**Background**

Contractors and relief teams have to move tools, seed and supplies to places that no truck can reach. They drive to the end of the road and fly the last few kilometres. They need a folding electric cargo quadcopter, sold without batteries. The maker builds drones from bought and subcontracted parts.

**Goals**

- Lift 30 kg hung below the aircraft, and release it by remote command.
- Fly for 20 minutes with that load.
- Give at least 1.75 times the take-off weight in thrust, for gusts.
- Give the pilot a live view ahead.
- Let one person fold and open the aircraft without tools. Nothing may come off, and no arm may work loose in flight.

**Constraints**

- Size class: 2300 mm between diagonally opposite motors.
- Folded, with its blades on: at most 750 mm wide, 1450 mm long and 800 mm high, to fit a pickup's load bed.
- Empty mass without batteries: 30 kg. Take-off mass: at most 90 kg.
- Power: two packs that users already own, each 18 cells, 66.6 V, 46 Ah and 12.9 kg, and 260 x 140 x 160 mm high. They are changed in the field.
- Outdoor work in rain and dust at -10 to 40 °C. The electronics need IP65.
- Volume: 300 a year.
- Cost: a middle-priced working machine. Cost matters, but comes after mass and reliability.
- The maker has no certified aluminium welder. Moulds for pieces over 300 mm must open straight, without moving cores.

The designer's answer:

## What 90 kg asks of a rotor

Each rotor carries 90 x 9.81 / 4 = 221 N in hover. I size it for 440 N, which gives 4 x 440 / 883 = 1.99 times the weight.

The motors stand 1715 mm apart across and 1531 mm fore and aft. Rotors of 1384 mm leave 147 mm between front and rear discs. At 221 N over 1.50 m², the ideal power is 1.7 kW. With a rotor efficiency of 0.73 and a drive efficiency of 0.8, four rotors take 11.7 kW. The packs hold 2 x 46 x 66.6 = 6.1 kWh, and 80% of that lasts 25 minutes.

## Choices that fix the layout

| Choice | Taken | Alternative | Why it loses |
|---|---|---|---|
| Rotor | 1384 mm | 1000 mm | power rises 1.38 times, and 25 minutes become 18 |
| Folding | arms swing level, along the frame | arms drop down | hinges are 481 and 551 mm up; an arm with its guard is 907 mm long |
| Folded arms | front pair 70 mm above the rear pair | one level, side by side | a 50 mm tube more on each side makes 675 mm into 775 |
| Arm lock | over-centre lever | cross pin | a loose piece, and play in the arm |
| Arm tube | carbon, 370 g | aluminium, same size | 658 g each, 1.15 kg more in all |
| Frame | box beams bonded on cast corners | welded | no certified welder |

## Folding 2.3 m into a load bed

Each arm turns 128° about an upright pin. All four tubes then lie 237 mm from the centre line, front over rear. The 70 mm step is a fork's half height (38) plus a tube's radius (25), with 7 mm left for the pin's head. The blades pivot against the light drag of an O-ring and are laid back along the arms. A clip on the rail holds each folded tube.

The packs may be out while both front arms are folded and both rear arms are open. The centre of mass then lies (2 x 2.2 + 2 x 3.5 - 0.4) kg m / 35 kg = 0.31 m behind the middle, and about 0.52 m up. Feet that ended at 0.32 m would let the least push tip the aircraft backward, so the skids carry them on to 0.42 m. That holds it on ground that falls by (0.42 - 0.31) / 0.52 = 0.2, or about 11°. On steeper ground it must be folded one side after the other.

## Keeping an arm open

At 440 N the hinge sees 440 x 0.82 = 361 N m. Its two bushes are 52 mm apart, so each takes 7 kN. The fork's plates, 69 mm apart, hold the 12 mm pin with 7 x 52 / 69 = 5.3 kN each, 8.5 mm from the bushes. That bends it with 45 N m, or about 290 MPa at its threaded end, so the pin is hardened 420 steel. Where the carbon tube leaves its socket, 307 N m over 3480 mm³ gives 88 MPa.

A lever and link pull the arm into a polyurethane buffer and go 9.5° past dead centre. I estimate 50 to 100 N m of preload, against a rotor torque of 24 N m. A sprung catch in the lever's tip hooks under a keeper on the tube, so vibration can't start the lever.

## Frame and load

Two rails and two crossbeams, all 30 x 50 x 2 mm, fit on the spigots of four corner blocks. At 440 N a rotor the crossbeams carry 440 x 0.69 = 304 N m, or at most 86 MPa at their screw holes, and the rails at most 440 x 0.74 = 325 N m, or 95 MPa at their rivet nuts. I size forks and blocks for 675 N m at the hinge, 1.9 times the peak; a pull test must prove it.

The release hook hangs from a channel between the rails. With 30 kg the channel sees about 30 MPa at the hook's screws. Two open baskets take the packs from above.

## Rotor drive

| | Needed | Available |
|---|---|---|
| Torque in hover, 1850 rpm | 12 N m | 16 N m rated |
| Torque at 440 N, 2600 rpm | 24 N m | 37 N m peak |
| Controller current in hover | 176 / 4 = 44 A | 80 A lasting |

The motor drives the blades directly, so there is no gearbox. Thrust goes through a circlip into the lower 6004 bearing, whose static rating is about 5 kN. Along its axis it may take half of that, against 440 N of thrust and 75 N of preload. The upper bearing floats on a wave washer.

With its centre of mass taken at 0.3 m, a 0.22 kg blade pulls 0.22 x 0.3 x 272² = 4.9 kN at 2600 rpm. A bridge ties the tops of both pivot posts, so each post is held at both ends.

## Current, leads and rain

Each pack feeds a power board at its own end, and a link through the rails puts the packs in parallel. At 600 A peak each battery socket carries 300 A of its 400. Leads pass a roller on the hinge pin, and a helix in the tube gives the slack for folding.

Each pack's own fuse must let 300 A through, so a short in one motor's lead could draw 600 A and burn it. Each motor therefore has a slow 125 A fuse on its power board. It must carry the speed controller's peak of 200 A and melt before the lead burns; both are to be tested.

Sealing two large covers against a frame with forks and rails is hopeless. The covers only shed rain. Each board has its own gasketed lid, the speed controllers are potted, and flight controller, radio, camera and battery sockets are bought sealed.

Out of balance, the rotors shake at up to 43 Hz. A rib and keel stiffen the front tray, and a lip and two screws the rear one. I estimate first modes of 60 and 74 Hz. A rotor's two blades also beat at twice its speed, 62 Hz in hover, so the front tray may resonate, and the rear one at 74 x 60 / 2 = 2220 rpm. Deeper stiffeners must lift both modes clear of 2 x 43.3 = 87 Hz before release; this is to be tested.

## Pieces at 300 a year

| Pieces | Material | Process | What it asks of the shape |
|---|---|---|---|
| Rails, crossbeams, tray stiffeners | 6061-T6 | sawn, drilled | stock sections, square ends |
| Corner blocks, forks, arm sockets, levers | A356 | investment cast, machined | 0.8 mm stock on machined faces |
| Baskets, trays | 5052-H32, 1.5 mm | laser cut, bent | 2 mm inner radius, relieved corners |
| Covers | ASA | injection moulded | 3° draft; side holes drilled later |
| Skids | 6061-T6 tube, 25 x 1.5 | bent as T4 on a mandrel, then aged to T6; to be tried | one radius, 50 mm, which stretches the tube by 12.5 / 50 = 25%, too much for T6; only 29 mm are straight between knee and heel, so the clamp must be shaped to the first bend |
| Motor mounts | 6061-T6 profile | sawn, machined | constant section |
| Stator carriers, bell caps | 6061-T6 | turned, milled | round forms |
| Blade hubs, bridges | 7075-T6 | milled | reached from above and below |
| Controller cases | A380 | die cast | drafted fins, cored pilots |
| Pod guards | foam | moulded | 1.5° draft |
| Latch links | 304, 6 mm | laser cut, reamed | flat |

Blocks, forks and sockets each run to 1200 a year, which pays for a wax die. One shape of each serves all corners, turned over for the other hand. Stators, magnet rings, controllers, blades, tubes, bearings, hook, camera and avionics are bought.

## Assembly and service

1. Bond and screw the frame; add the rear tray, forks, clips, cargo beam and skids.
2. Fit the front tray, boards, harness, lids and baskets.
3. Build each motor, pod and arm, and pin the arm in its fork.
4. Fit the covers, test without blades, then fit the blades.

Four screws free a cover, two a pod guard, and two a rotor's bridge with both blades.

## Check against the brief

| Target | Verdict |
|---|---|
| 2300 mm class | met, 2299 mm |
| 30 kg, remote release | met but for the radio's range, below; hook rated for 100 kg |
| 20 minutes loaded | met on paper, 25 minutes; to be flown, also with packs at -10 °C |
| 1.75 times the weight | met on paper, 1.99 at 90 kg and 1.97 at 91 kg; to be tested, also on nearly empty packs, as 2600 rpm takes at least 2600 / 45 = 58 V |
| View ahead | met but for the radio's range; the nose camera is damped, but the radio has no stated range, and must be ordered for a few kilometres |
| Folding by hand, nothing loose | met as to tools and loose pieces; not shown for one person's strength, as the lever force is to be worked out and tested |
| No arm works loose | missed until the catch switches named below are in, as the motors can start with a catch unhooked; the latch itself is to be tested |
| Folded 750 x 1450 x 800 mm | met, about 675 x 1318 x 698 mm |
| Empty mass 30 kg | missed, about 35 kg: 33.4 kg of pieces and 1.7 kg of leads, which are 15 m at 0.1 kg for power and 0.2 kg for signals. The 5.1 kg too much sits in no single piece, and the catch switches named below may add 0.1 kg. Question to the buyer: will 35 kg do, and 91 kg at take-off? |
| Take-off 90 kg | missed on paper; 33.4 + 1.7 + 25.8 + 30 = 90.9 kg, and about 91.0 kg with the catch switches. Where 1.0 kg can be saved is to be worked out. Bought parts' masses are estimates, so the aircraft is to be weighed |
| Packs of 260 x 140 mm | met, 264 x 149 mm free, and open above for their 160 mm |
| IP65 electronics, -10 to 40 °C | to be tested; hook, antennas and battery sockets have no stated rating, and must be ordered with IP65 |
| No welds, straight-opening large moulds | met; the frame is bonded and screwed, and the covers have draft and no moulded side holes |
| Middle price | not costed, so not shown; pieces, moulds and assembly are to be priced at 300 a year |

Trade-offs that I accept, except where a change is named:

- No switch reports an open latch, so the catches belong to the check before flight. That isn't enough, and the need is missed: a sealed switch at each catch must keep the motors from starting until it has hooked. It is to be worked out how the switch tells a hooked catch from a freed one, whose barb stands only about 3 mm away, and how its lead gets into the arm.
- The landing gear isn't yet shown to suit ordinary landings, and doesn't suit 2 m/s at 90 kg. The feet stand 115 mm beyond the legs' tops and 104 mm outside them, so at rest on level ground a leg carries 221 x 0.155 = 34 N m, or 56 MPa. On uneven ground two opposite feet may bear it all, with 68 N m and about 111 MPa in each leg. The brief sets no landing speed, so the buyer must name one; a drop test must show what the gear bears, and if that is too little, the skids need a thicker wall.
- The hook hangs 43 mm ahead of the middle, which moves the centre of mass 30 x 43 / 90 = 14 mm forward.
- The motors are open to air and have no shaft seal; varnish must protect their windings, but isn't in their order yet. A rain and dust test must show that they last.
- The creases inside the covers are sharp and can start cracks, so they must be rounded before the moulds are cut.

The model below doesn't have the catch switches or the deeper tray stiffeners yet, and they hold up its release.

design.py (build123d, millimetres) builds the pieces and their assembly, and ends with product, the parts list, where each made piece names the folder of its shop programs. Its other words: bodies: what moves as one, the first standing still; joins: how the copies of a body hold; joints: a tree, each at 0 in the pose drawn; flexible: thin and springy; stops: copies that meet at the end of a range; loops: pins that close a linkage; springs: their two ends; cables: drawn only; order: each copy with the way it comes from, and how far; show: about six seconds of the product at work; set: formed after fitting; carries: the load of its use; yearly: how many are made in a year; spec: the ratings, loads, sizes and flows of such a product; drives: what moves each axis; tools: tool points with their payload; balances: it walks, flies, swims or balances. Part 1 of 4:

FILE: design.py
"""Folding cargo quadcopter, 2300 mm over its motors, for 30 kg of load. The nose points to -y, the aircraft's left is +x."""

import functools
import math

from build123d import *


# ---- Skeleton ----
PIN_X, PIN_Y = 221, 248  # the four arm hinges
RAIL_X, RAIL_Z = 165, 516
ARM_STEP = 35  # front arms lie this far above the rails' middle, rear arms as far below
ARM_ANGLE = 38  # an open arm, from the cross axis
FOLD = 90 + ARM_ANGLE
ARM_OFFSET = 16  # the tube's axis passes beside the hinge pin
ARM_LENGTH = 820  # from the hinge pin to the motor
CORNERS = {"front left": (1, -1), "front right": (-1, -1), "rear left": (1, 1), "rear right": (-1, 1)}

# ---- Standard sizes ----
PITCH = {3: 0.5, 4: 0.7, 5: 0.8, 6: 1, 8: 1.25, 10: 1.5}
TAP_DRILL = {3: 2.5, 4: 3.3, 5: 4.2, 6: 5, 8: 6.8}
CLEAR = {3: 3.4, 4: 4.5, 5: 5.5, 6: 6.6, 8: 9}
SHEET, SHEET_R = 1.5, 2  # thickness and inner bend radius of baskets and trays
WALL = 2  # of the mouldings
LEAD_IN, WIDE_LEAD_IN = 0.5, 1
CAST_STOCK, CAST_R = 0.8, 1  # on the machined faces of the investment castings, and the radius of their inside corners
CLINCH_HOLE, STANDOFF_HOLE, RIVET_NUT_HOLE = 5.4, 4.2, 9
SHEET_PILOT = 3.3  # for a 4.2 tapping screw

# ---- Centre frame ----
BEAM_W, BEAM_H, BEAM_WALL = 30, 50, 2  # box section of rails and crossbeams, wall
RAIL_TOP, RAIL_BOTTOM = RAIL_Z + BEAM_H / 2, RAIL_Z - BEAM_H / 2
BLOCK_OUT, BLOCK_IN, BLOCK_HALF = -58, 30, 73  # corner block: its ends along the rail, from the hinge, and half its height
WING_T, WING_FILLET = 18, 10  # the block above and below the beams, and the blend at its root
WING_X = (BEAM_W - WING_T) / 2
SPIGOT_L, SPIGOT_PLAY, SPIGOT_SCREWS = 36, 0.5, (9, 27)  # epoxy fills the play
CROSS_OFFSET = 5  # the crossbeam lies this far inboard of the hinges
CROSS_Y = PIN_Y - CROSS_OFFSET
RAIL_L, CROSS_L = 2 * (PIN_Y - BLOCK_IN), 2 * RAIL_X - BEAM_W
DUCT_D, SPIGOT_POCKET = 20, (20.5, 28, 6.5)  # cable way through block and rail, and the hollow of each spigot
WINDOW_Y, WINDOW_Z, WINDOW = -25, 39, (26, 48, 6.5)  # cable way through the block
FORK_BOLTS = [(y, z) for y in (-50, 18) for z in (-17, 17)]
FORK_THREAD = 20
CORNER_PLATE_T = 3
SPARE_HOLES = (-30, 30)  # in the top of each rail, for a tray between the baskets
CARGO_Y, CARGO_W, CARGO_H, CARGO_WALL, CARGO_L = -43, 50, 20, 4, 350  # a channel, open below
CARGO_ROWS = (-15, 15)
CARGO_BOLTS = [(x, y) for x in (RAIL_X, -RAIL_X) for y in CARGO_ROWS]
RIVET_NUT_HEAD, RIVET_NUT_THREAD = 1.5, (3.7, 10.2)
HOOK_SCREWS, HOOK_DROP = (-13, 13), 62  # the eye's middle lies so far under the beam

# ---- Battery baskets ----
BASKET_W, BASKET_L, BASKET_H, BASKET_Y = 270, 152, 150, 148
BASKET_LIP, BASKET_LIP_END = 44, 69.5  # the lips lie on the rails, and the corner plates clamp their outer ends
BASKET_SCREWS = (-56, 10)
CORNER_TAB, CORNER_TAB_H, TAB_GAP = 18, 128, 0.1  # the end walls fold round the side walls
RIVET_D, RIVET_HOLE, RIVETS = 3.2, 3.3, [(y, z) for y in (-64.5, 64.5) for z in (25, 125)]
SIDE_SLOT, SIDE_SLOTS = (19, 48, 4), [(y, z) for y in (-48, -16, 16, 48) for z in (36, 106)]
END_SLOT, END_SLOTS = (84, 13, 6), [(x, z) for x in (-55, 55) for z in (26, 60, 94, 128)]
FLOOR_SLOT, FLOOR_SLOTS = (84, 22, 6), [(x, y) for x in (-55, 55) for y in (-42, 0, 42)]
STRAP_W, STRAP_T, STRAP_FOLDS, STRAP_FOLD, STRAP_PITCH = 25, 1.5, 7, 130, 2  # two straps hold each pack down; their ends lie folded under an empty basket
PAD_X, PAD = 113, (25, 130, 3)  # rubber strips that the pack stands on

# ---- Arm hinge and latch; x along the open arm, from the hinge pin ----
FORK_HALF, FORK_GAP, FORK_END = 38, 31, 83  # outer and inner face of each fork plate, and its reach along the arm
FORK_BACK, FORK_ROOT, FORK_SHOULDER, FORK_FILLET, FORK_SEAT, FORK_COUNTERBORE = RAIL_X + BEAM_W / 2 - PIN_X, -26, -22, 3, -27, 14
FORK_CELLS = [(x, y) for x in (26, 47, 68) for y in (-37, -24.5, -12, 0.5)] + [(5, -37), (5, -24.5)]
FORK_CELL, FORK_CELL_DEPTH = (18, 9.5, 2), 5  # the cells between the ribs
PIN_D, LEVER_PIVOT, PIN_PLAY = 12, 8, 0.04
PIN_END = -FORK_HALF - 0.1  # washer and screw seat on a pin's end, and leave the fork unsqueezed
HINGE_PIN, LEVER_PIN = (PIN_D, 18, 6, 6, 13), (LEVER_PIVOT, 12, 4, 4, 11)  # diameter; head across flats and high; thread and its depth
PIN_WASHERS = {6: (6.4, 18, 1.6), 4: (4.3, 12, 1)}  # ISO 7093
BUSH_D, BUSH_L, BUSH_FLANGE = 14, 9, 20  # flanged composite bush 12 x 14 x 9
SOCKET_W, SOCKET_HALF, SOCKET_END, SLEEVE_END, SLEEVE_D = 60, 29.9, 88, 122, 56
SOCKET_SIDE, SOCKET_BACK = -ARM_OFFSET - SOCKET_W / 2, -ARM_OFFSET + SOCKET_W / 2
SOCKET_EAR, SOCKET_THROAT, SOCKET_DUCT, SOCKET_DUCT_END = 19, 24, 45, 20  # the cable way between the ears
POWER_LEAD, PACK_LEAD, SIGNAL_LEAD, COAX = 7, 6.5, 4, 3  # outside diameters; the first two are 8 AWG
ROLLER_D, ROLLER_L, ROLLER_WALL, ROLLER_PLAY, ROLLER_DRAFT = 35, 36, 1.6, 0.2, 0.5  # the leads of a folded arm lie round it, on three diameters' radius
LEAD_Y, LEAD_Z, SIGNAL_Z = -(ROLLER_D + POWER_LEAD) / 2, 8, 15  # the leads in the hinge, from its pin
LEAD_BEND = 3.3  # the radius of a lead's bends, in diameters
LEAD_PLUG_T, LEAD_PLUG_GRIP = 6, 0.4  # a rubber plug in the block's window holds them clear of all edges
SLACK_FROM, SLACK_PITCH, SLACK_R, SLACK_TURNS = 300, 120, 15, 1.75  # they lie in a helix in the tube, which pays out the 47 mm that folding takes
SOCKET_CELLS, SOCKET_CELL, SOCKET_CELL_DEPTH = [(x, z) for x in (38, 52, 66, 80) for z in (-23, 23)], (11, 9, 2), 9
TUBE_D, TUBE_WALL, TUBE_FROM, TUBE_PAST = 50, 2, 42, 30  # its ends in socket and pod
GLUE_GAP = 0.1
TUBE_PIN_X, TUBE_PIN_D = 60, 5
STOP_D, STOP_L, STOP_X, BUFFER_D, BUFFER_L, BUFFER_SQUEEZE = 8, 75, 43, 16, 60, 1  # the latch presses the open arm into a buffer, with 50 to 100 N m
STOP_AT = (STOP_X, SOCKET_SIDE - BUFFER_D / 2 + BUFFER_SQUEEZE)
LEVER_AT, LUG_AT = (62, -58), (81, -60)  # a toggle with one link, which goes 9.5 degrees and 0.3 mm past dead centre
LEVER_ARM, LEVER_SET = 99, 3.5  # from the pivot to the link's pin, and the latched lever's angle to the arm
FOLD_CENTRE = -0.4  # at dead centre the toggle draws the arm so far past open, into its buffer
KNEE_FREE, KNEE_HALF, KNEE_FOLDED = -8, -58, -148.1  # the link's turn against the lever: latch open, arm on its way, arm folded
LINK_T, LINK_W, LINK_WAIST, LINK_PIN, LINK_GAP = 6, 12, 8, 6, 6.4
LUG_W, LUG_H, LUG_SLOT_FLOOR = 14, 18, SOCKET_SIDE - 3
LEVER_H, LEVER_END, LEVER_FLOOR, LEVER_BACK, LEVER_CHEEK = 41.6, 142, -10.5, -13, 3
LEVER_POCKET_END, LEVER_SLOT_FROM = 116, 122  # the link's channel and the catch's slot
CATCH_PIVOT, CATCH_PIN, CATCH_EYE, CATCH_TURN, CATCH_TAB = (136, -6), 3, 3.1, 18, 14  # the safety catch in the lever's tip; its tab is pressed toward the tube to free it
CATCH_SHOULDER, CATCH_HEEL, CATCH_BARB = 8, -8, 9  # from its pivot
SPRING_D, SPRING_WIRE, SPRING_COILS, SPRING_FREE, SPRING_L = 4, 0.5, 7, 14.5, 11  # it shuts the catch with 6 N
SPRING_FROM, SPRING_ARM, SPRING_SEAT = 119, 5.5, 4.5
KEEPER_X, KEEPER_ENDS, KEEPER_W, KEEPER_BASE = 198, (-22, 24), 14, 2.5  # a saddle on the tube, behind the lever
KEEPER_LIP, KEEPER_POST, KEEPER_GAP, KEEPER_H, KEEPER_RIVETS = -2.6, (1.5, 7), 4, 8.5, (-15, 17)  # the catch hooks under its lip, and the lever rests on its top
SPACER_L = 10

# ---- Stowage clips; about the folded tube's axis ----
CLIP_Y, CLIP_W, CLIP_WALL, CLIP_MOUTH = 150, 28, 4, 45  # in TPU of 74 Shore D the lips hold a tube with about 130 N
CLIP_REACH = PIN_X + ARM_OFFSET - RAIL_X - BEAM_W / 2
CLIP_FOOT, CLIP_SCREWS, CLIP_SCREW_Z = 5, (-21, 21), 13

# ---- Landing gear ----
SKID_D, SKID_WALL, SKID_R = 25, 1.5, 50
LEG_X, LEG_Y, LEG_TOP, LEG_BEND = RAIL_X + WING_X, 268, RAIL_Z - BLOCK_HALF, 374
FOOT_X, FOOT_Y, FOOT_D, FOOT_L, FOOT_BORE = 275, 383, 44, 72, 24.4  # far enough out to stand without packs, with only the front arms folded
SKID_DRAIN_D, SKID_DRAIN_Y = 3, 425  # rain that enters a leg leaves under the skid, beside each foot
SKID_CORNERS = [(LEG_Y, LEG_BEND), (490, 110), (472, FOOT_D / 2), (212, FOOT_D / 2), (128, 116)]  # y, z: hip, knee, heel, toe, arch
LEG_SOCKET_H, LEG_SOCKET_W, LEG_BORE, LEG_SCREW, LEG_SEAT, LEG_COUNTERBORE, LEG_BOLT = 45, 31, SKID_D + 0.2, 24, 8, 11, 20
BRACE_D, BRACE_WALL, BRACE_Z, BRACE_SHORT = 20, 1.5, 60, 18
TEE_L, TEE_BRANCH, TEE_WALL, TEE_GAP, TEE_SCREWS, TEE_BOLT = 48, 46, 3, 0.6, [(19, -18), (25, 18)], 36

# ---- Rotor pod; x outward from the motor's axis, z up from the tube's axis ----
MOUNT_L, MOUNT_W, MOUNT_TOP, MOUNT_PLATE, MOUNT_RING = 84, 88, 36, 6, 56
MOUNT_RAW, MOUNT_BORE, MOUNT_LUG_END = TUBE_D - 1, TUBE_D + 0.05, 8  # its bore as extruded, and as machined to a shoulder for the tube
MOUNT_LUG, MOUNT_SLIT, MOUNT_LUGS, MOUNT_ACCESS = 42, 2, (-7, 10), 9.5
KEY_RIB, KEY_RIB_H, KEY_HOLE = 31, 12, 5.1  # a screw in this rib enters the tube, and keeps the rotor upright
PINCH_SCREWS = [(-33, 34), (0, 34)]
MOTOR_SCREWS = [(x, y) for x in (-16, 16) for y in (-36, 36)]
COLLAR_SCREWS = [(-38, -38), (-38, 38)]
STATOR_D, STATOR_BORE, STATOR_Z, STATOR_H, SLOTS = 138, 100, 58, 25, 36
BELL_D, RING_BORE, RING_Z, RING_TOP, POLES, AIR_GAP = 150, 145, 53, 96, 42, 0.6
BEARING_BORE, BEARING_D, BEARING_W, BEARINGS_Z = 20, 42, 12, (44, 82)  # 6004-2RS C3; the lower one takes the thrust, the upper one floats
BEARING_SEAT, FLOATING_SEAT, JOURNAL = BEARING_D - 0.02, BEARING_D + 0.01, BEARING_BORE + 0.01  # N7 with retaining compound, H7, and k5
WAVE_D, WAVE_BORE, WAVE_T, WAVE_H = 41.6, 35, 0.5, 2  # a wave washer under the upper ring preloads both bearings with 75 N
CREEP_CORD, CREEP_GROOVE, CREEP_W = 1.5, 44.4, 2  # an O-ring keeps the floating ring from creeping round
CARRIER_FOOT, CARRIER_STEP, CARRIER_FLOOR, CARRIER_TUBE, CARRIER_WALL = 90, 42, 45, 49, 2
MOTOR_VENTS, MOTOR_VENT = [(0, -35), (0, 35), *((x, y) for x in (-29, 29) for y in (-21, 21))], 14  # through mount and carrier
MOUNT_DRAINS = [(0, -17.5), (0, 17.5)]  # under the lower bearing
SHAFT_BORE, SHAFT_SEAT, SHAFT_HEAD, SHAFT_END, SHAFT_PRESS = 14, 22, 28, 39, 0.06
CIRCLIP_GROOVE, CIRCLIP_SLOT, CIRCLIP_T = 19, 1.3, 1.2  # DIN 471 20 x 1.2
CAP_TOP, CAP_T, CAP_SPIGOT, CAP_RIM, CAP_BOSS, CAP_HUB, CAP_EDGE = 108, 2.5, 85, 141, (44, 36, 8), 96, 2
CAP_SEAT = RING_BORE + 0.08  # the magnet ring is shrunk on an unbroken spigot, and bonded
CAP_VENTS, CAP_VENT_Z, CAP_VENT_H, CAP_VENT_AT, CAP_VENT_CUTTER, CAP_VENT_RUN = 12, RING_TOP - 0.5, 5, 79, 25, 8
BLADE_PIVOT, HUB_W, HUB_BASE, POST_D = 47, 40, 8, 14
PILLAR_X, PILLAR, POST_PLAY, POST_FILLET, BLADE_BUSH = 16.5, (15, 38, 6), 0.05, 1, 16  # each root turns on a wrapped bush 14 x 16 x 15
HUB_SCREWS = [(x, y) for x in (-16, 16) for y in (-12, 12)]
BLADE_SWING = 107  # either way, until the root meets the hub
WASHER_D, WASHER_T, ROOT_T, ROOT_D, ROOT_PLAY = 34, 1, 15, 38, 0.1
BRIDGE_T, BRIDGE_BOSS_D, BRIDGE_BOSS_T, BRIDGE_SOCKET = 4.5, 32, 6, 2
ROOT_Z = CAP_TOP + HUB_BASE + WASHER_T
PILLAR_TOP = ROOT_Z + ROOT_T + WASHER_T
BRIDGE_Z = PILLAR_TOP + ROOT_PLAY
POST_TOP = BRIDGE_Z + BRIDGE_SOCKET  # the screws draw the bridge down on the posts, metal to metal, with 20 N m
DRAG_BORE, DRAG_CORD, DRAG_GROOVE, DRAG_SQUEEZE = 24, 2.5, 3.4, 0.5  # an O-ring in the bridge presses on each root, for a drag of about 1 N m
# Blade sections: from the pivot; leading edge y, z; trailing edge y, z; thickness
BLADE_ROOT = [(8, -16, 124.5, 16, 124.5, 12), (30, -19, 125, 20, 123, 12), (55, -26, 127, 30, 119, 12), (80, -32, 129, 41, 112, 11.5), (102, -35, 130, 51, 103, 11)]
BLADE_SPAN = [BLADE_ROOT[-1], (170, -36, 133, 50, 109, 10), (270, -34, 133, 45, 116, 8.5), (400, -31, 130, 36, 119, 6.5), (510, -28, 127, 29, 120, 5), (585, -24, 124, 24, 119, 4), (645, -12, 122, 19, 119, 2.5)]
# The guard in plan: height; nose centre and radius; half width at the tail. Its mould parts at its widest level
POD_DECK, POD_WIDEST, POD_TAIL, POD_CORNER, GUARD_DRAFT = 50, (33, 6, 81, 61), -82, 12, 1.5
GUARD_SHOULDER = [POD_WIDEST, (39, 5, 80.5, 60.5), (45, 3, 79, 59.5), (POD_DECK, 0, 77, 58)]
GUARD_BELLY = [(-35, 26, 22, 15), (-27, 21, 41, 29), (-16, 16, 59, 42), (-2, 12, 69, 51), (15, 9, 76, 57), POD_WIDEST]
GUARD_FOOT = [(-40, 51, 40, 40, 12), (-27, 50, 51, 52, 17), (-12, 48, 61, 64, 25), (6, 45, 70, 68, 33)]  # height; middle, length, width and corner of the foot under the nose
GUARD_ROOM, GUARD_ROOM_END, GUARD_WELL = [(51, POD_DECK + 1), (48.5, 19, 4), (40, 10, 4), (35, -13, 8), (11, -29, 8)], 46, 106  # its pocket round mount and motor
GUARD_LUG_ROOM, GUARD_LUG_FLOOR = (-17, 20, 54, 47, 3), -13
GUARD_SCREW_X, GUARD_SPACER_D, GUARD_SPACER_L, GUARD_GRIP, GUARD_THREAD = -29, 8, 25, 0.4, 11  # two screws hold it by sleeves in its side holes
COLLAR_SECTION = [(58, POD_DECK), (57, 32), (37, 19, 8), (31, -16), (17, -30)]  # y, z: as wide as the controller above, and narrow round the tube
COLLAR_ARM_Y, COLLAR_ARM_END, COLLAR_R, COLLAR_BORE, COLLAR_DRAFT = 47, -33.5, 3.2, TUBE_D + 0.3, 1  # two arms reach on to the mount
COLLAR_MOUTH, COLLAR_TAB, COLLAR_WINDOW = [(-91, -40), (-81, -10), (-46, 32), (-45.5, MOUNT_TOP)], (-45, 30), (0, 37, 42, 12, 3)  # its open end (x, z), the corner of each tab, and the air inlet over the tube
TOWER_BORE = 8.4  # for the controller's screws
CASE_X, CASE_L, CASE_W, CASE_TOP, CASE_ROOF, FIN_TOP, FIN_ROOT, FINS, FIN_PITCH, FIN_T = -113, 60, 116, 77, 64, 81, 67, 10, 6.5, 2.5
FIN_GAP, CASE_BEVEL, CASE_THREAD = FIN_PITCH - FIN_T, 8, 9
CASE_WALL, CASE_DRAFT, CASE_CORE_DRAFT, FIN_DRAFT, CASE_PILOT = 2.5, 1.2, 2.6, 1.5, 2.9  # a die casting; the pilots of its threads are cored
CASE_ROOM = (CASE_X, 0, CASE_L - 2 * CASE_WALL, 70, 6.5)
CASE_SCREWS = [(CASE_X, -45), (CASE_X, 45)]
CASE_WEB, CASE_BOSS = 2, 7.5  # a web across each hollow shoulder swells round the screw
PHASE_X, PHASE_PITCH = CASE_X + 19, 8  # the motor's plug on the speed controller
CASE_GROOVE, CASE_LABEL = (CASE_X + 5, CASE_TOP - 13, 32, 4.4, 2.2, 1.5), (0, POD_DECK + 8, 50, 10, 3.2, 1)  # place, size, corner and depth
LEAD_SLOT_X, EDGING_T = -114, 1  # where the leads leave the tube
DRAIN_X, DRAIN_D, POTTING_Z = 0, 4, 53
INTAKE, INTAKES = (6, 24, 2.9), range(-131, -90, 11)  # slots in the collar's keel, for the motor's cooling air

# ---- Covers ----
COVER_X, COVER_DRAFT, COVER_R = 191, 3, 3.5  # half width at the rim, the lean of the sides, and the radius of the edges
FRONT_RIM, REAR_RIM = 463, RAIL_BOTTOM - SHEET  # the trays' undersides
FANG_Z = 451  # the nose hangs lower on each side of the camera
FRONT_HEM = [(34, 465, 2), (39, FANG_Z, 3), (50, FANG_Z, 12), (74, 461, 40), (100, FRONT_RIM, 60), (140, FRONT_RIM, 60), (165, 459, 40), (210, 459)]  # x, z of the lower edge; the nose doesn't tuck under
# The front cover's creases, from the middle outward. Each arches from the bay to a brow, and goes on in a straight chamfer to a chin, and down to the rim
RIDGE = [(76, -185, 598), (72, -305, 611), (59, -390, 596), (41, -482, 542), (41, -497, 520), (43, -502, 440)]
VALLEY = [(98, -185, 594), (93, -300, 604), (86, -378, 585), (77, -453, 547), (75, -474, 522), (76, -479, 440)]
CHEEK = [(158, -185, 593), (158, -290, 603), (158, -355, 592), (158, -413, 564), (159, -436, 534), (161, -442, 440)]
SHOULDER = [(-185, 590), (-280, 597), (-340, 586), (-388, 560), (-410, 532), (-416, 440)]
CREASE_STEPS, CREASE_BLEND = [0, 115, 195, 285], 7  # along the arches; brow and chin are blended so far each way
# The crown stands on the ridge like a wedge, and its chamfered nose ends in a step
CROWN = [(-220, 606), (-300, 618, 300), (-390, 609, 300), (-452, 590, 6), (-474, 570, 6), (-486, 535), (-470, 525), (-220, 525)]  # y, z
CROWN_FLANKS = [[(64, -305, 616), (25, -452, 589), (46, -449, 564)], [(27, -452, 589), (47, -449, 564), (34, -485, 538)], [(62, -305, 616), (64, -240, 609), (93, -300, 602)]]
BADGE, BADGE_Z = [(34, -290), (34, -318), (25, -330)], 618  # a low, flat field on the crown, whose label hides the sprue's mark
NOTCH_Y, TAIL_Y, TAIL_X = 312, 198, 136
APRON_Y, APRON_Z, TOE_Z, WINDOW_TOP = 225.5, RAIL_TOP + 3, RAIL_TOP + 9, 557  # both covers come down to the frame, and shed their rain into the bay
DECK_Z, PLUG_Y, PLUG_SCREWS, PLUG_TOP = 580, 264, (-31, 31), 606
PLUG_W, PLUG_L, CONTACT_X, CONTACT_D = 42, 16, 13.5, 10
POST_AT, POST_TOP_Z, POST_FOOT_D, POST_TOP_D, TOWER_TOP = (162, 262), 646, 38, 32, 615
# Facets, each through three corners; or through two (y, z) if it runs across the aircraft, two (x, z) if along it, two (x, y) on the rim if it is a wall
EAR_ACROSS, EAR_ALONG = [(-302, 597), (-280, 612), (-250, 618), (-238, 594)], [(150, 599), (163, 619), (175, 619), (181, 596)]
REAR_WALLS = [(COVER_X, 170), (COVER_X, 346), (168, 368), (0, 371)]
APRON, TAIL_SLOPE, CREST = [(APRON_Y, APRON_Z), (240, DECK_Z)], [(285, TOWER_TOP), (369, 555)], [(292, DECK_Z), (297, 601), (369, 544)]
TOWER_FRONT, TOWER_INSIDE, TOWER_BEVEL = [(186, 552), (210, TOWER_TOP)], [(TAIL_X, 550), (140, TOWER_TOP)], [(184, 276, TOWER_TOP), (150, 290, TOWER_TOP), (187, 343, 570)]
RAMP, FLANK = [(74, 240, DECK_Z), (78, 262, DECK_Z), (130, 229, 553)], [(134, 286, 616), (130, 229, 556), (94, 289, 612)]
GORGE, GULLY = [(94, 289, 612), (76, 264, DECK_Z), (68, 293, DECK_Z)], [(94, 289, 612), (80, 297, 597), (84, 369, 544)]
FRONT_SCREWS, REAR_SCREWS = [(-335, 480), (-385, 480)], [(326, 532), (326, 554)]  # y, z on each side

# ---- Nose camera; y and z from the middle of its bracket's top ----
BRACKET_H, BRACKET_BOSS, BRACKET_PILOT, BRACKET_BOSS_L = 80, 8, 3.4, 13
BRACKET_GATE, GATE_RELIEF = (9, 6), 6  # a hole in the tray takes the vestige of its gate
BRACKET_TOP = [(21, -9, 3), (25, -4, 4), (33, -2, 3), (33, 13, 3)]  # half its plan, under the tray
BRACKET_FOOT = [(23, -16, 3), (28, -9, 4), (35, -7, 3), (35, 16, 3)]  # and where it stands on its plate
CHEEK_X, CHEEK_SIDE, CHEEK_EYE = (30, 33), [(14, -46), (46, -86, 5), (47, -95), (36, -95, 2), (30, -BRACKET_H), (14, -BRACKET_H)], (39, -88, 4)  # a tether for the camera goes through the eye in each cheek
DAMPER_PLATE, DAMPER_PLATE_T, DAMPER_HOLE, DAMPERS = (56, 58, 6), 2, 6, [(x, y) for x in (-21, 21) for y in (-22, 22)]
DAMPER_D, DAMPER_GAP, DAMPER_LIP = 14, 16, 9
GIMBAL_Z, GIMBAL_SCREWS = -BRACKET_H - DAMPER_PLATE_T - DAMPER_GAP, [(-14, 0), (14, 0)]
GIMBAL_BASE, GIMBAL_BALL, GIMBAL_AT, LENS_D, LENS_HOOD = (50, 8), 54, (-5, -28), 18, 3

# ---- Trays and electronics ----
TRAY_PLAN = [(34, -495), (75, -470), (157, -433), (181, -410)]
TAB_W, TAB_H, TAB_HOLE = 22, 26, 6.6  # the side flanges are gussets, whose tabs are screwed to the corner blocks
FRONT_TABS, REAR_TABS = (RAIL_Z - ARM_STEP, RAIL_Z + ARM_STEP), (RAIL_Z + ARM_STEP,)
TONGUE_W, TONGUE_H, TONGUE_SCREWS = 220, 48, [(-70, 503), (70, 503)]
REAR_LIP_Y, REAR_LIP_W, REAR_LIP_H = 363, 330, 16  # a lip inside the cover stiffens the rear tray, and keeps it flat under the gasket
REAR_TRAY_SCREWS = (-40, 40)  # up into the crossbeam; with the lip they lift the tray's first mode to 74 Hz, well over the rotors' 43
FRONT_FLANGE, REAR_FLANGE = [(-400, 490), (-335, 564)], [(338, 564)]  # y, z of the corners of the upper edge, from the outer end
BOARD_T, BOARD_CORNER, BOARD_HOLE, STANDOFF_L = 1.6, 3, 3.2, 8
POWER_L, POWER_W, POWER_Y = 150, 64, 304
POWER_HOLES, POWER_PLUG = [(x, y) for x in (-32, 32) for y in (-26, 26)], (0, -26)
POWER_COLUMNS, POWER_ROW, TERMINAL_H = {"right arm": -48, "battery 1": -24, "battery 2": 0, "link": 24, "left arm": 48}, 12, 13.5  # plus lies toward the bay
TERMINAL_PINS, TERMINAL_HOLE = [(2.54 * i, 2.54 * j) for i in range(-2, 3) for j in range(-2, 3)], 1.45  # press-fit M6 terminals for 250 A
LEAD_OFFSET = 11  # each lead rises from an angled cable lug, so far beside its terminal's screw
MOTOR_FUSE, MOTOR_FUSE_AT = (30, 11, 12), (55, 25.5)  # one for each arm, beside its plus terminal
HUB_BOARD_L, HUB_BOARD_W, HUB_BOARD_AT = POWER_L, POWER_W, (0, -402)
HUB_BOARD_HOLES = [(x, y) for x in (-70, 70) for y in (-27, 27)]
HUB_PLUGS = {"front supply": (16, 25), "rear supply": (-16, 25), "rear pack": (33, 25), "front left": (47, 25), "front right": (-47, 25), "rear left": (60, 25), "rear right": (-60, 25),
             "controller": (-67, 9), "throttle": (-67, -9), "radio": (67, 0), "camera": (-48, -25), "front pack": (0, -25), "hook": (24, -25)}
LID_ROOM, LID_H, LID_WALL, LID_DRAFT = (154, 68, 5), 33, 1.5, 1  # each board lies under a sealed lid, through which its lamp shows; the room under its roof
LID_FLANGE, LID_FLANGE_T, LID_SCREWS, LID_BOSS = (182, 80, 5), 2, [(x, y) for x in (-86, 86) for y in (-24, 24)], 7
GASKET, GASKET_W, GASKET_T, GASKET_GAP = (164, 78, 9), 5, 3, 2  # the lid's bosses stop on the tray with the foam, soft closed-cell EPDM to ASTM D1056 2A1, squeezed by a third
POWER_GLAND, SIGNAL_GLAND = (11, 6.2, 14), (8, 3.6, 11)  # sealing grommets in the lids: hole, bore and outside
RIB_W, RIB_H, RIB_WALL, RIB_L, RIB_Y, RIB_RIVETS = 15, 20, 1, 356, -353, (-168, -100, -20, 20, 100, 168)  # across the front tray, between the lids
KEEL_L, KEEL_Y, KEEL_RIVETS = 172, -354, (-72, -24, 26, 72)  # under it, to the camera; both lift the tray's first mode from 15 Hz to 60, well over the rotors' 43
GROMMET_AT, GROMMET_HOLE, GROMMET_BORE, GROMMET_D, GROMMET_LIP = (120, -285), 6, 4, 9, 1.5  # for the lead of the release hook; the camera's has one too
CONTROLLER_AT, RADIO_AT, CAMERA_AT, CAMERA_SCREWS, CAMERA_PLUG = (-134, -389), (134, -389), (0, -466), [(-18, 2), (18, 2)], 12
CONTROLLER_SCREWS = [(x, y) for x in (-28, 28) for y in (-16, 16)]
WHIPS, WHIP_D, WHIP_L = [(-20, 10), (20, 10)], 9, 42  # the radio's aerials hang through the tray, and see the ground all round


# ======== Ways of building ========
X, Y, Z = Vector(1, 0, 0), Vector(0, 1, 0), Vector(0, 0, 1)
PLAN, SIDE, END = Plane.XY, Plane.YZ, Plane.XZ  # sketches in (x, y) along z; in (y, z) along x; in (x, z) along -y
CUT, KEEP = Mode.SUBTRACT, Mode.INTERSECT
LEAN = math.tan(math.radians(COVER_DRAFT))


def outline(points):
    """A flat face through corners (x, y), or (x, y, radius) where a corner is rounded."""
    spots, corners = [Vector(p[0], p[1]) for p in points], []
    for k, (p, here) in enumerate(zip(points, spots)):
        if len(p) < 3 or p[2] <= 0:
            corners.append([here])
            continue
        back, on = (spots[k - 1] - here).normalized(), (spots[(k + 1) % len(spots)] - here).normalized()
        half = math.radians(back.get_angle(on)) / 2
        corners.append([here + back * (p[2] / math.tan(half)), here + (back + on).normalized() * (p[2] / math.sin(half) - p[2]), here + on * (p[2] / math.tan(half))])
    edges = []
    for corner, following in zip(corners, corners[1:] + corners[:1]):
        if len(corner) == 3:
            edges.append(Edge.make_three_point_arc(*corner))
        if (following[0] - corner[-1]).length > 1e-6:
            edges.append(Edge.make_line(corner[-1], following[0]))
    return Face(Wire(edges))


def inset(points, by):
    """The corners of an outline whose sides have moved inward."""
    turn = math.copysign(1, sum(a[0] * b[1] - b[0] * a[1] for a, b in zip(points, points[1:] + points[:1])))
    spots, moved = [Vector(p[0], p[1]) for p in points], []
    for k, (p, here) in enumerate(zip(points, spots)):
        a, b = (here - spots[k - 1]).normalized(), (spots[(k + 1) % len(spots)] - here).normalized()
        m, n = Z.cross(a) * turn, Z.cross(b) * turn
        spot = here + (m + n) * (by / (1 + m.dot(n)))
        moved.append((spot.X, spot.Y, *(max(r - by * math.copysign(1, a.cross(b).Z * turn), 0.5) for r in p[2:])))
    return moved


def both(half, axis=0):
    """Half an outline and its mirror image, with x (axis 0) or y (axis 1) turned round."""
    return half + [tuple(-v if k == axis else v for k, v in enumerate(p)) for p in reversed(half)]


def pane(x, y, w, h, r=0):
    return [(x + i * w / 2, y + j * h / 2, r) if r else (x + i * w / 2, y + j * h / 2) for i, j in ((-1, -1), (1, -1), (1, 1), (-1, 1))]


def disc(x, y, d):
    return Face(Wire.make_circle(d / 2, Plane((x, y, 0))))


def swung(point, angle):
    c, s = math.cos(math.radians(angle)), math.sin(math.radians(angle))
    return (point[0] * c - point[1] * s, point[0] * s + point[1] * c, *point[2:])


def slab(shape, start, end, plane=PLAN):
    """An outline or face drawn out along its plane's normal."""
    face = shape if isinstance(shape, Face) else outline(shape)
    return Solid.extrude(face.moved(plane.offset(start).location), plane.z_dir * (end - start))


def pad(shapes, start, end, plane=PLAN, mode=Mode.ADD):
    """Extrudes outlines onto, or out of, the part that is being built."""
    faces = [(s if isinstance(s, Face) else outline(s)).moved(plane.offset(start).location) for s in shapes]
    extrude(faces, amount=abs(end - start), dir=plane.z_dir * math.copysign(1, end - start), mode=mode)


def stack(*levels):
    """A solid with straight flanks through (z, outline) levels."""
    return Solid.make_loft([(s if isinstance(s, Face) else outline(s)).outer_wire().moved(Pos(0, 0, z)) for z, s in levels], ruled=True)


def cell(shape, mouth, floor, plane=PLAN):
    """The room of a cast pocket, whose floor has round corners."""
    room = slab(shape, mouth, floor, plane)
    return room.fillet(CAST_R, room.faces().sort_by(Axis(plane.origin, plane.z_dir * (floor - mouth)))[-1].edges())


def faceted(block, inside, facets, by=0):
    """What is left of a block behind facets, each through three corners and moved inward by a wall."""
    for a, b, c in ([Vector(p) for p in facet] for facet in facets):
        normal = (b - a).cross(c - a).normalized()
        normal *= math.copysign(1, normal.dot(a - Vector(inside)))
        block = block.split(Plane(a - normal * by, z_dir=normal), Keep.BOTTOM)
    return block


def across(*points):
    """Facets that run along x, between corners (y, z)."""
    return [[(0, *a), (1, *a), (0, *b)] for a, b in zip(points, points[1:])]


def lengthwise(*points):
    """Facets that run along y, between corners (x, z)."""
    return [[(a[0], 0, a[1]), (a[0], 1, a[1]), (b[0], 0, b[1])] for a, b in zip(points, points[1:])]


def rod(at, way, d, length, end_d=None):
    plane = Plane(at, z_dir=way)
    return Solid.make_cylinder(d / 2, length, plane) if end_d is None else Solid.make_cone(d / 2, end_d / 2, length, plane)


def drill(points, way, d, depth):
    add([rod(p, way, d, depth) for p in points], mode=CUT)


def lead_in(points, way, d, size=LEAD_IN):
    add([rod(p, way, d + 2 * size, size, d) for p in points], mode=CUT)


def tap(points, way, size, depth):
    """Blind tapped holes, drilled three pitches deeper than their thread."""
    drill(points, way, size, depth)
    drill(points, way, TAP_DRILL[size], depth + 3 * PITCH[size])


def turn(profile, mode=Mode.ADD):
    """Revolves a half section (radius, z) about z."""
    revolve(outline(profile).moved(END.location), Axis.Z, mode=mode)


def flange(corner, out, width, height, angle=90, lip=0):
    """A flange bent up from a sheet whose underside passes through corner, the foot of the flange's outer face; with a lip that turns outward at its top."""
    slant, t, r = 1 / math.tan(math.radians(angle)), SHEET, SHEET_R
    thick, root = t / math.sin(math.radians(angle)), -5 * t
    top = [(0, height - t, r), (lip, height - t), (lip, height), (-t, height, r + t)] if lip else [(slant * height, height), (slant * height - t * math.sin(math.radians(angle)), height + t * math.cos(math.radians(angle)))]
    return slab([(root, 0), (0, 0, r + t), *top, (slant * t - thick, t, r), (root, t)], -width / 2, width / 2, Plane(corner, x_dir=out, z_dir=Vector(out).cross(Z)))


def seat(at, way):
    """The place of a screw or nut that bears at a point and faces a way."""
    return Plane(at, z_dir=way).location


# ======== Centre frame ========
def box_section(w, h, length, wall):
    """Aluminium box section along x."""
    pad([pane(0, 0, w, h)], -length / 2, length / 2, SIDE)
    pad([pane(0, 0, w - 2 * wall, h - 2 * wall)], -length / 2, length / 2, SIDE, CUT)


def rail_holes():
    """Point, way, diameter and depth of the holes in a rail that lies along x."""
    top, side = BEAM_H / 2, BEAM_W / 2
    holes = [((e * (RAIL_L / 2 - s), 0, top), -Z, CLEAR[5], BEAM_H) for e in (1, -1) for s in SPIGOT_SCREWS]
    holes += [((x, 0, top), -Z, SHEET_PILOT, 2 * BEAM_WALL) for x in (*SPARE_HOLES, *(e * (BASKET_Y + y) for e in (1, -1) for y in BASKET_SCREWS))]
    holes += [((e * (CLIP_Y + y), side, e * CLIP_SCREW_Z), -Y, SHEET_PILOT, BEAM_W) for e in (1, -1) for y in CLIP_SCREWS]
    return holes + [((CARGO_Y + y, 0, -top), Z, RIVET_NUT_HOLE, 3 * BEAM_WALL) for y in CARGO_ROWS]


def crossbeam_holes():
    holes = [((e * (CROSS_L / 2 - s), 0, BEAM_H / 2), -Z, CLEAR[5], BEAM_H) for e in (1, -1) for s in SPIGOT_SCREWS]
    holes += [((x, 0, -BEAM_H / 2), Z, SHEET_PILOT, 2 * BEAM_WALL) for x in REAR_TRAY_SCREWS]
    return holes + [((x, -BEAM_W / 2, z - RAIL_Z), Y, SHEET_PILOT, 2 * BEAM_WALL) for x, z in TONGUE_SCREWS]


def cargo_beam_holes():
    return [((x, y, 0), Z, CLEAR[6], CARGO_WALL) for x, y in (*CARGO_BOLTS, *((x, 0) for x in HOOK_SCREWS))]


def drilled_box(w, h, length, holes, wall=BEAM_WALL):
    with BuildPart() as beam:
        box_section(w, h, length, wall)
        add([rod(*hole) for hole in holes], mode=CUT)
    return beam.part


def make_side_rail():
    return drilled_box(BEAM_W, BEAM_H, RAIL_L, rail_holes())


def make_crossbeam():
    return drilled_box(BEAM_W, BEAM_H, CROSS_L, crossbeam_holes())


def make_cargo_beam():
    """A channel, with its back on z = 0."""
    with BuildPart() as beam:
        pad([pane(0, CARGO_H / 2, CARGO_W, CARGO_H)], -CARGO_L / 2, CARGO_L / 2, SIDE)
        pad([pane(0, CARGO_H / 2 + CARGO_WALL, CARGO_W - 2 * CARGO_WALL, CARGO_H)], -CARGO_L / 2, CARGO_L / 2, SIDE, CUT)
        add([rod(*hole) for hole in cargo_beam_holes()], mode=CUT)
    return beam.part


SPIGOT_W, SPIGOT_H = BEAM_W - 2 * BEAM_WALL - SPIGOT_PLAY, BEAM_H - 2 * BEAM_WALL - SPIGOT_PLAY
BLOCK_WINDOWS = [(WINDOW_Y, WINDOW_Z, *WINDOW), (1, 49, 16, 14, 6.5)]  # the cable way, and a relief that stays clear of the wing's root
SPIGOT_HOLES = [(0, BLOCK_IN + s) for s in SPIGOT_SCREWS] + [(-BEAM_W / 2 - s, CROSS_OFFSET) for s in SPIGOT_SCREWS]
LEG_HOLES = [(WING_X, PIN_Y - LEG_Y + s * LEG_SCREW) for s in (1, -1)]


def block_casting(stock=0):
    """With stock on the fork's seat, on the seats of the leg and round both spigots."""
    side, w, h = BEAM_W / 2, SPIGOT_W + 2 * stock, SPIGOT_H + 2 * stock
    middle, length = (BLOCK_OUT + BLOCK_IN) / 2, BLOCK_IN - BLOCK_OUT
    with BuildPart() as block:
        pad([pane(middle, 0, length, 2 * (BLOCK_HALF + stock), 8)], side - WING_T, side + stock, SIDE)
        pad([pane(middle, 0, length, BEAM_H)], -side, side, SIDE)
        fillet([edge for edge in block.edges().filter_by(Axis.Y) if abs(edge.center().X - side + WING_T) < 0.01 and abs(edge.center().Z) < BEAM_H], WING_FILLET)
        pad([pane(0, 0, w, h, 2)], -BLOCK_IN, -BLOCK_IN - SPIGOT_L, END)
        pad([pane(CROSS_OFFSET, 0, w, h, 2)], -side, -side - SPIGOT_L, SIDE)
        pad([pane(y, s * z, *size) for y, z, *size in BLOCK_WINDOWS for s in (1, -1)], -side, side + stock, SIDE, CUT)
        pad([pane(0, 0, *SPIGOT_POCKET)], -BLOCK_IN, -BLOCK_IN - SPIGOT_L, END, CUT)
        add(cell(pane(CROSS_OFFSET, 0, *SPIGOT_POCKET), -side - SPIGOT_L, 0, SIDE), mode=CUT)
    return block.part


def make_corner_block():
    """Joins rail, crossbeam, fork and leg. Its upper and lower half are alike, so one piece serves all four corners. x outward, y along the rail."""
    casting = block_casting()
    with BuildPart() as block:
        add(casting)
        chamfer([*block.faces().sort_by(Axis.Y)[-1].outer_wire().edges(), *block.faces().sort_by(Axis.X)[0].outer_wire().edges()], WIDE_LEAD_IN)
        drill([(0, BLOCK_OUT, 0)], Y, DUCT_D, BLOCK_IN - BLOCK_OUT)
        tap([(BEAM_W / 2, y, s * ARM_STEP + z) for y, z in FORK_BOLTS for s in (1, -1)], -X, 8, FORK_THREAD)
        drill([(x, y, SPIGOT_H / 2) for x, y in SPIGOT_HOLES], -Z, 5, SPIGOT_H)
        for s in (1, -1):
            tap([(x, y, s * BLOCK_HALF) for x, y in LEG_HOLES], -Z * s, 6, 10)
        tap([(WING_X, BLOCK_OUT, s * ARM_STEP) for s in (1, -1)], Y, 5, 12)
    return block.part


CORNER_PLATE = pane(0, 0, 28, SPIGOT_L - 1, 8)


def make_corner_plate():
    with BuildPart() as plate:
        pad([CORNER_PLATE], 0, CORNER_PLATE_T)
        drill([(0, s - SPIGOT_L / 2, 0) for s in SPIGOT_SCREWS], Z, CLEAR[5], CORNER_PLATE_T)
    return plate.part


BEND_ZONE = SHEET + SHEET_R + 1  # flanges stop this far short of a corner
LIP_HOLES = [(y, CLEAR[4]) for y in BASKET_SCREWS] + [(RAIL_L / 2 - s - BASKET_Y, CLEAR[5]) for s in SPIGOT_SCREWS]

def make_basket():
    """Folded from one blank; its floor lies on z = 0, and +y points to the nearer cover."""
    w, l = BASKET_W / 2, BASKET_L / 2
    with BuildPart() as basket:
        pad([pane(0, 0, BASKET_W - 2 * BEND_ZONE, BASKET_L - 2 * BEND_ZONE)], 0, SHEET)
        for s in (1, -1):
            add(flange((s * w, 0, 0), X * s, BASKET_L - 2 * BEND_ZONE, BASKET_H, lip=BASKET_LIP))
            add(flange((0, s * l, 0), Y * s, BASKET_W - 2 * BEND_ZONE, BASKET_H))
            add([flange((t * (w + TAB_GAP + SHEET), 0, 0), X * t, CORNER_TAB_H, CORNER_TAB).moved(Plane((0, s * l, BASKET_H / 2), X, Y * -s).location) for t in (1, -1)])
        drill([(-BASKET_W, y, z) for y, z in RIVETS], X, RIVET_HOLE, 2 * BASKET_W)
        pad([pane(BASKET_LIP_END + l / 2, BASKET_H, l, 2 * BEND_ZONE)], -2 * w, 2 * w, SIDE, CUT)
        pad([pane(y, z, *SIDE_SLOT) for y, z in SIDE_SLOTS], -w, w, SIDE, CUT)
        pad([pane(x, z, *END_SLOT) for x, z in END_SLOTS], -l, l, END, CUT)
        pad([pane(x, y, *FLOOR_SLOT) for x, y in FLOOR_SLOTS], 0, SHEET, mode=CUT)
        pad([disc(s * RAIL_X, y, d) for s in (1, -1) for y, d in LIP_HOLES], BASKET_H - SHEET, BASKET_H, mode=CUT)
    return basket.part


def make_strap():
    """Threaded through two slots of a basket's floor, whose underside lies on z = 0."""
    span, gap = 2 * FLOOR_SLOTS[-1][1] - FLOOR_SLOT[1], STRAP_PITCH - STRAP_T
    pile, between = STRAP_FOLDS * STRAP_PITCH - gap, [pane((-1) ** k * STRAP_T, gap / 2 - k * STRAP_PITCH, STRAP_FOLD, gap) for k in range(1, STRAP_FOLDS)]
    with BuildPart() as strap:
        pad([pane(0, SHEET / 2, span + 2 * STRAP_T, SHEET + 2 * STRAP_T, STRAP_T), pane(0, -pile / 2, STRAP_FOLD, pile, 1)], -STRAP_W / 2, STRAP_W / 2, SIDE)
        pad([pane(0, SHEET / 2, span, SHEET), *between], -STRAP_W / 2, STRAP_W / 2, SIDE, CUT)
    return strap.part


def make_pack_pad():
    with BuildPart() as strip:
        pad([pane(0, 0, *PAD[:2])], 0, PAD[2])
    return strip.part


def clip_moulding():
    """Holds a folded arm: a ribbed C that opens toward +x, on a foot that is screwed to the rail."""
    inner, foot = TUBE_D / 2, -CLIP_REACH
    outer, ribbed = inner + CLIP_WALL, inner + 13
    throat = math.sqrt(inner**2 - (CLIP_MOUTH / 2) ** 2)
    with BuildPart() as clip:
        pad([disc(0, 0, 2 * outer)], -CLIP_W / 2, CLIP_W / 2, END)
        pad([both([(0, outer - 1), (throat + 3, outer), (throat + 14, outer + 3.5, 1), (throat + 15, outer - 1)], 1)], -CLIP_W / 2, CLIP_W / 2, END)
        web = [(throat, outer - 1), (-12, ribbed - 2, 25), (-ribbed, 14, 25), (foot + 2, -14), (foot + 2, -ARM_STEP - 20), (-14, -ribbed + 1, 20), (throat, 1 - outer)]
        pad([web], -CLIP_W / 2, CLIP_W / 2, END)
        cells = [[swung(p, a) for p in ((outer, -4.5), (outer + 4.5, -5.5), (outer + 4.5, 5.5), (outer, 4.5))] for a in (125, 152, 179)] + [[(-11, 31.5), (-11, 27.5), (-1, 29.5)]]
        cells += [[(-37, 7), (-50, -14), (-50, -29), (-27, -15), (-29, -9), (-37, -9)], [(-50, -34), (-50, -48), (-30, -39), (-21, -22), (-25, -19)], [(-25, -37), (-12, -32), (-2, -30), (-10, -28), (-17, -24)]]
        for s in (1, -1):
            pad(cells, s * CLIP_WALL / 2, s * CLIP_W / 2, END, CUT)
        pad([pane(foot + CLIP_FOOT / 2, -ARM_STEP, CLIP_FOOT, 46)], -CLIP_W, CLIP_W, END)
        pad([disc(0, 0, TUBE_D)], -CLIP_W, CLIP_W, END, CUT)
        pad([both([(0, CLIP_MOUTH / 2), (throat + 2, CLIP_MOUTH / 2), (throat + 17, outer), (throat + 30, outer)], 1)], -CLIP_W, CLIP_W, END, CUT)
    return clip.part


def make_clip():
    moulding = clip_moulding()
    with BuildPart() as clip:
        add(moulding)
        drill([(-CLIP_REACH, y, CLIP_SCREW_Z - ARM_STEP) for y in CLIP_SCREWS], X, CLEAR[4], CLIP_FOOT)
    return clip.part


# ======== Arm hinge and latch ========
def on_arm(point):
    return swung(point, -ARM_ANGLE)


def on_lever(point):
    """A point of the latched lever, along the open arm."""
    x, y = swung(point, LEVER_SET)
    return (LEVER_AT[0] + x, LEVER_AT[1] + y)


KNEE_AT, CATCH_AT = on_lever((LEVER_ARM, 0)), on_lever(CATCH_PIVOT)
LINK_L = math.dist(KNEE_AT, LUG_AT)
SPRING_Y = CATCH_PIVOT[1] + SPRING_ARM
FORK_WINDOW = (22, 38, 6.5)  # cable way through the fork's back
FORK_PINS = [on_arm(p) for p in ((0, 0, PIN_D), (*LEVER_AT, LEVER_PIVOT), (*STOP_AT, STOP_D))]


def fork_casting(stock=0):
    """With stock on its back, and on both faces of each plate."""
    back, half = FORK_BACK - stock, FORK_HALF + stock
    ear = [on_arm(p) for p in ((LEVER_AT[0] - 6, LEVER_AT[1] - 13, 10), (LEVER_AT[0] + 13, LEVER_AT[1] - 8, 9), (LEVER_AT[0] + 11, SOCKET_SIDE - 3, 10))]
    plate = [(back, BLOCK_IN), (back, BLOCK_OUT), (FORK_SHOULDER, BLOCK_OUT, 10), *ear, *map(on_arm, ((FORK_END, SOCKET_SIDE + 4, 8), (FORK_END, 12, 10), (10, 14, 40))), (FORK_SHOULDER + 2, BLOCK_IN)]
    with BuildPart() as fork:
        pad([plate], -half, half)
        pad([pane(FORK_ROOT + 100, 0, 200, 2 * (FORK_GAP - stock), FORK_FILLET)], -150, 150, END, CUT)
        add([cell([on_arm(p) for p in pane(x, y, *FORK_CELL)], s * half, s * (FORK_HALF - FORK_CELL_DEPTH)) for x, y in FORK_CELLS for s in (1, -1)], mode=CUT)
        pad([pane(WINDOW_Y, 0, *FORK_WINDOW)], back, FORK_ROOT, SIDE, CUT)
    return fork.part


def make_fork():
    """About the hinge pin: x outward, y toward the bay."""
    casting = fork_casting()
    with BuildPart() as fork:
        add(casting)
        drill([(FORK_BACK, y, z) for y, z in FORK_BOLTS], X, CLEAR[8], FORK_ROOT - FORK_BACK)
        drill([(FORK_ROOT, y, z) for y, z in FORK_BOLTS], -X, FORK_COUNTERBORE, FORK_ROOT - FORK_SEAT)
        for x, y, d in FORK_PINS:
            drill([(x, y, FORK_HALF)], -Z, d, 2 * FORK_HALF)
            for s in (1, -1):
                lead_in([(x, y, s * FORK_HALF)], Z * -s, d)
    return fork.part


def socket_casting(stock=0):
    """With stock on its top and underside, and in the tube's bore."""
    back, axis, half = SOCKET_BACK, -ARM_OFFSET, SOCKET_HALF + stock
    x, y, r = *LUG_AT, LUG_W / 2
    with BuildPart() as socket:
        pad([[(SOCKET_END, back), (-back, back, back), (-back, -12, 12), (20, SOCKET_SIDE, 10), (SOCKET_END, SOCKET_SIDE)]], -half, half)
        pad([disc(axis, 0, SLEEVE_D)], SOCKET_END, SLEEVE_END, SIDE)
        fillet(socket.faces().filter_by(Axis.X).sort_by(Axis.X)[-2].inner_wires()[0].edges(), CAST_R)
        pad([[(x - r, SOCKET_SIDE), (x - r, y - r, r), (x + r, y - r, r), (x + r, SOCKET_SIDE)]], -LUG_H / 2, LUG_H / 2)
        pad([pane(x, 0, 2 * LUG_W, LINK_GAP)], -LUG_SLOT_FLOOR, r - y, END, CUT)
        pad([pane(SOCKET_THROAT - 30, 0, 60, 2 * SOCKET_EAR, 8.5)], -back, -SOCKET_SIDE, END, CUT)
        add([cell(pane(*at, *SOCKET_CELL), face, face + way * SOCKET_CELL_DEPTH, END) for at in SOCKET_CELLS for face, way in ((-back, 1), (-SOCKET_SIDE, -1))], mode=CUT)
        drill([(SLEEVE_END, axis, 0)], -X, TUBE_D + GLUE_GAP - 2 * stock, SLEEVE_END - TUBE_FROM)
        drill([(TUBE_FROM, axis, 0)], -X, SOCKET_DUCT, TUBE_FROM - SOCKET_DUCT_END)
    return socket.part


def make_arm_socket():
    """About the hinge pin, x along the arm."""
    casting = socket_casting()
    with BuildPart() as socket:
        add(casting)
        chamfer([edge for k in (0, -1) for edge in socket.faces().sort_by(Axis.Z)[k].edges()], LEAD_IN)
        drill([(0, 0, SOCKET_HALF)], -Z, BUSH_D, 2 * SOCKET_HALF)
        drill([(*LUG_AT, LUG_H / 2)], -Z, LINK_PIN, LUG_H)
        lead_in([(SLEEVE_END, -ARM_OFFSET, 0)], -X, TUBE_D + GLUE_GAP, WIDE_LEAD_IN)
        for s in (1, -1):
            lead_in([(0, 0, s * SOCKET_HALF)], Z * -s, BUSH_D)
            lead_in([(*LUG_AT, s * LUG_H / 2)], Z * -s, LINK_PIN)
        drill([(TUBE_PIN_X, SOCKET_BACK, 0)], -Y, TUBE_PIN_D, SOCKET_W)
        lead_in([(TUBE_PIN_X, SOCKET_BACK, 0)], -Y, TUBE_PIN_D)
    return socket.part


def headed_pin(d, flats, head, thread, depth):
    """Passes through both plates of the fork, and is kept there by a screw in its lower end."""
    shank = (d - PIN_PLAY) / 2
    with BuildPart() as pin:
        turn([(0, PIN_END), (shank - LEAD_IN, PIN_END), (shank, PIN_END + LEAD_IN), (shank, FORK_HALF), (0, FORK_HALF)])
        pad([hexagon(flats)], FORK_HALF, FORK_HALF + head)
        tap([(0, 0, PIN_END)], Z, thread, depth)
    return pin.part


def make_hinge_pin():
    return headed_pin(*HINGE_PIN)


def make_lever_pin():
    return headed_pin(*LEVER_PIN)


def lever_rooms():
    """The channel in which the link and the socket's lug lie, and the slot for the catch."""
    wide, gap = LEVER_H / 2 - LEVER_CHEEK, LINK_GAP / 2
    return [cell(both([(9.5, wide, 3.2), (28, wide, 30), (88, gap, 30), (LEVER_POCKET_END, gap, 3.1)], 1), -LEVER_H, -LEVER_FLOOR, END),
            slab(both([(LEVER_SLOT_FROM, gap, 3.1), (160, gap)], 1), -LEVER_H, -LEVER_FLOOR, END)]


def lever_casting():
    """Its tip rests on the keeper."""
    half, lean = LEVER_H / 2, math.radians(LEVER_SET)
    rest = lambda x: (-ARM_OFFSET - TUBE_D / 2 - KEEPER_H - LEVER_AT[1] - x * math.sin(lean)) / math.cos(lean)
    with BuildPart() as lever:
        pad([[(-8, 8, 7.9), (-8, LEVER_BACK, 8), (LEVER_END, LEVER_BACK, 1.5), (LEVER_END, rest(LEVER_END)), (131, rest(131), 6.5), (123, 3.6, 6), (112, 3.6, 6.5), (104, 7.5, 8)]], -half, half)
        pad([both([(-10, half), (28, half, 40), (88, LUG_H / 2, 40), (160, LUG_H / 2)], 1)], -20, 20, END, KEEP)
        add(lever_rooms(), mode=CUT)
    return lever.part


def make_lever():
    """About its pivot, x toward the link pin."""
    casting, half = lever_casting(), LEVER_H / 2
    with BuildPart() as lever:
        add(casting)
        drill([(0, 0, half)], -Z, LEVER_PIVOT, LEVER_H)
        drill([(LEVER_ARM, 0, half)], -Z, LINK_PIN, LEVER_H)
        drill([(*CATCH_PIVOT, half)], -Z, CATCH_PIN, LEVER_H)
        drill([(SPRING_FROM, SPRING_Y, 0)], X, SPRING_SEAT, LEVER_END - SPRING_FROM)
    return lever.part


CATCH_SEAT = SPRING_FROM + SPRING_L - CATCH_PIVOT[0]


def make_catch():
    """About its pivot, x along the lever. Its back rocks on the floor of the lever's slot, which stops it both shut and pressed."""
    floor, angle = LEVER_FLOOR - CATCH_PIVOT[1], math.radians(CATCH_TURN)
    back = [(CATCH_HEEL, (floor - CATCH_HEEL * math.sin(angle)) / math.cos(angle)), (-0.7, floor + 0.2), (2, floor), (9, floor, 3)]
    tab = [(12, -8, 2), (24, -8, 2), (24, -4, 1.5), (3, 4.3, 4)]
    hook = [(-4, 4.3, 1.6), (-4, CATCH_BARB, 1.6), (0, CATCH_BARB), (0, CATCH_BARB + 0.4), (-2.7, CATCH_BARB + 2.9), (CATCH_HEEL, CATCH_BARB + 2.9, 2)]
    with BuildPart() as catch:
        pad([back + tab + hook], -CATCH_TAB / 2, CATCH_TAB / 2)
        for s in (1, -1):
            pad([pane(CATCH_SHOULDER - 20, 0, 40, 40)], s * LINK_T / 2, s * CATCH_TAB / 2, mode=CUT)
        drill([(0, 0, LINK_T / 2)], -Z, CATCH_EYE, LINK_T)
        drill([(CATCH_HEEL, SPRING_ARM, 0)], X, SPRING_SEAT, CATCH_SEAT - CATCH_HEEL)
    return catch.part


def make_catch_spring():
    with BuildPart() as spring:
        pad([disc(0, 0, SPRING_D)], 0, SPRING_L)
        drill([(0, 0, 0)], Z, SPRING_D - 2 * SPRING_WIRE, SPRING_L)
    return spring.part


def keeper_section():
    """The keeper's extruded section (y, z), about the tube's axis."""
    with BuildSketch() as section:
        add(outline(pane(-TUBE_D / 2, 0, 2 * KEEPER_H, KEEPER_W)))
        Circle(TUBE_D / 2, mode=CUT)
    return section.face()


def make_keeper():
    section, base, (post_from, post_to) = keeper_section(), -TUBE_D / 2 - KEEPER_BASE, KEEPER_POST
    top, under = -TUBE_D / 2 - KEEPER_H, base - KEEPER_GAP
    with BuildPart() as keeper:
        pad([section], *KEEPER_ENDS, SIDE)
        pad([[(KEEPER_ENDS[0], 0), (KEEPER_ENDS[0], base), (post_from, base), (post_from, under), (KEEPER_LIP, under), (KEEPER_LIP, top), (post_to, top), (post_to, base), (KEEPER_ENDS[1], base), (KEEPER_ENDS[1], 0)]], -KEEPER_W, KEEPER_W, mode=KEEP)
        drill([(x, base, 0) for x in KEEPER_RIVETS], Y, RIVET_HOLE, 2 * KEEPER_BASE)
    return keeper.part


ROLLER_TAPER = ROLLER_L * math.tan(math.radians(ROLLER_DRAFT))
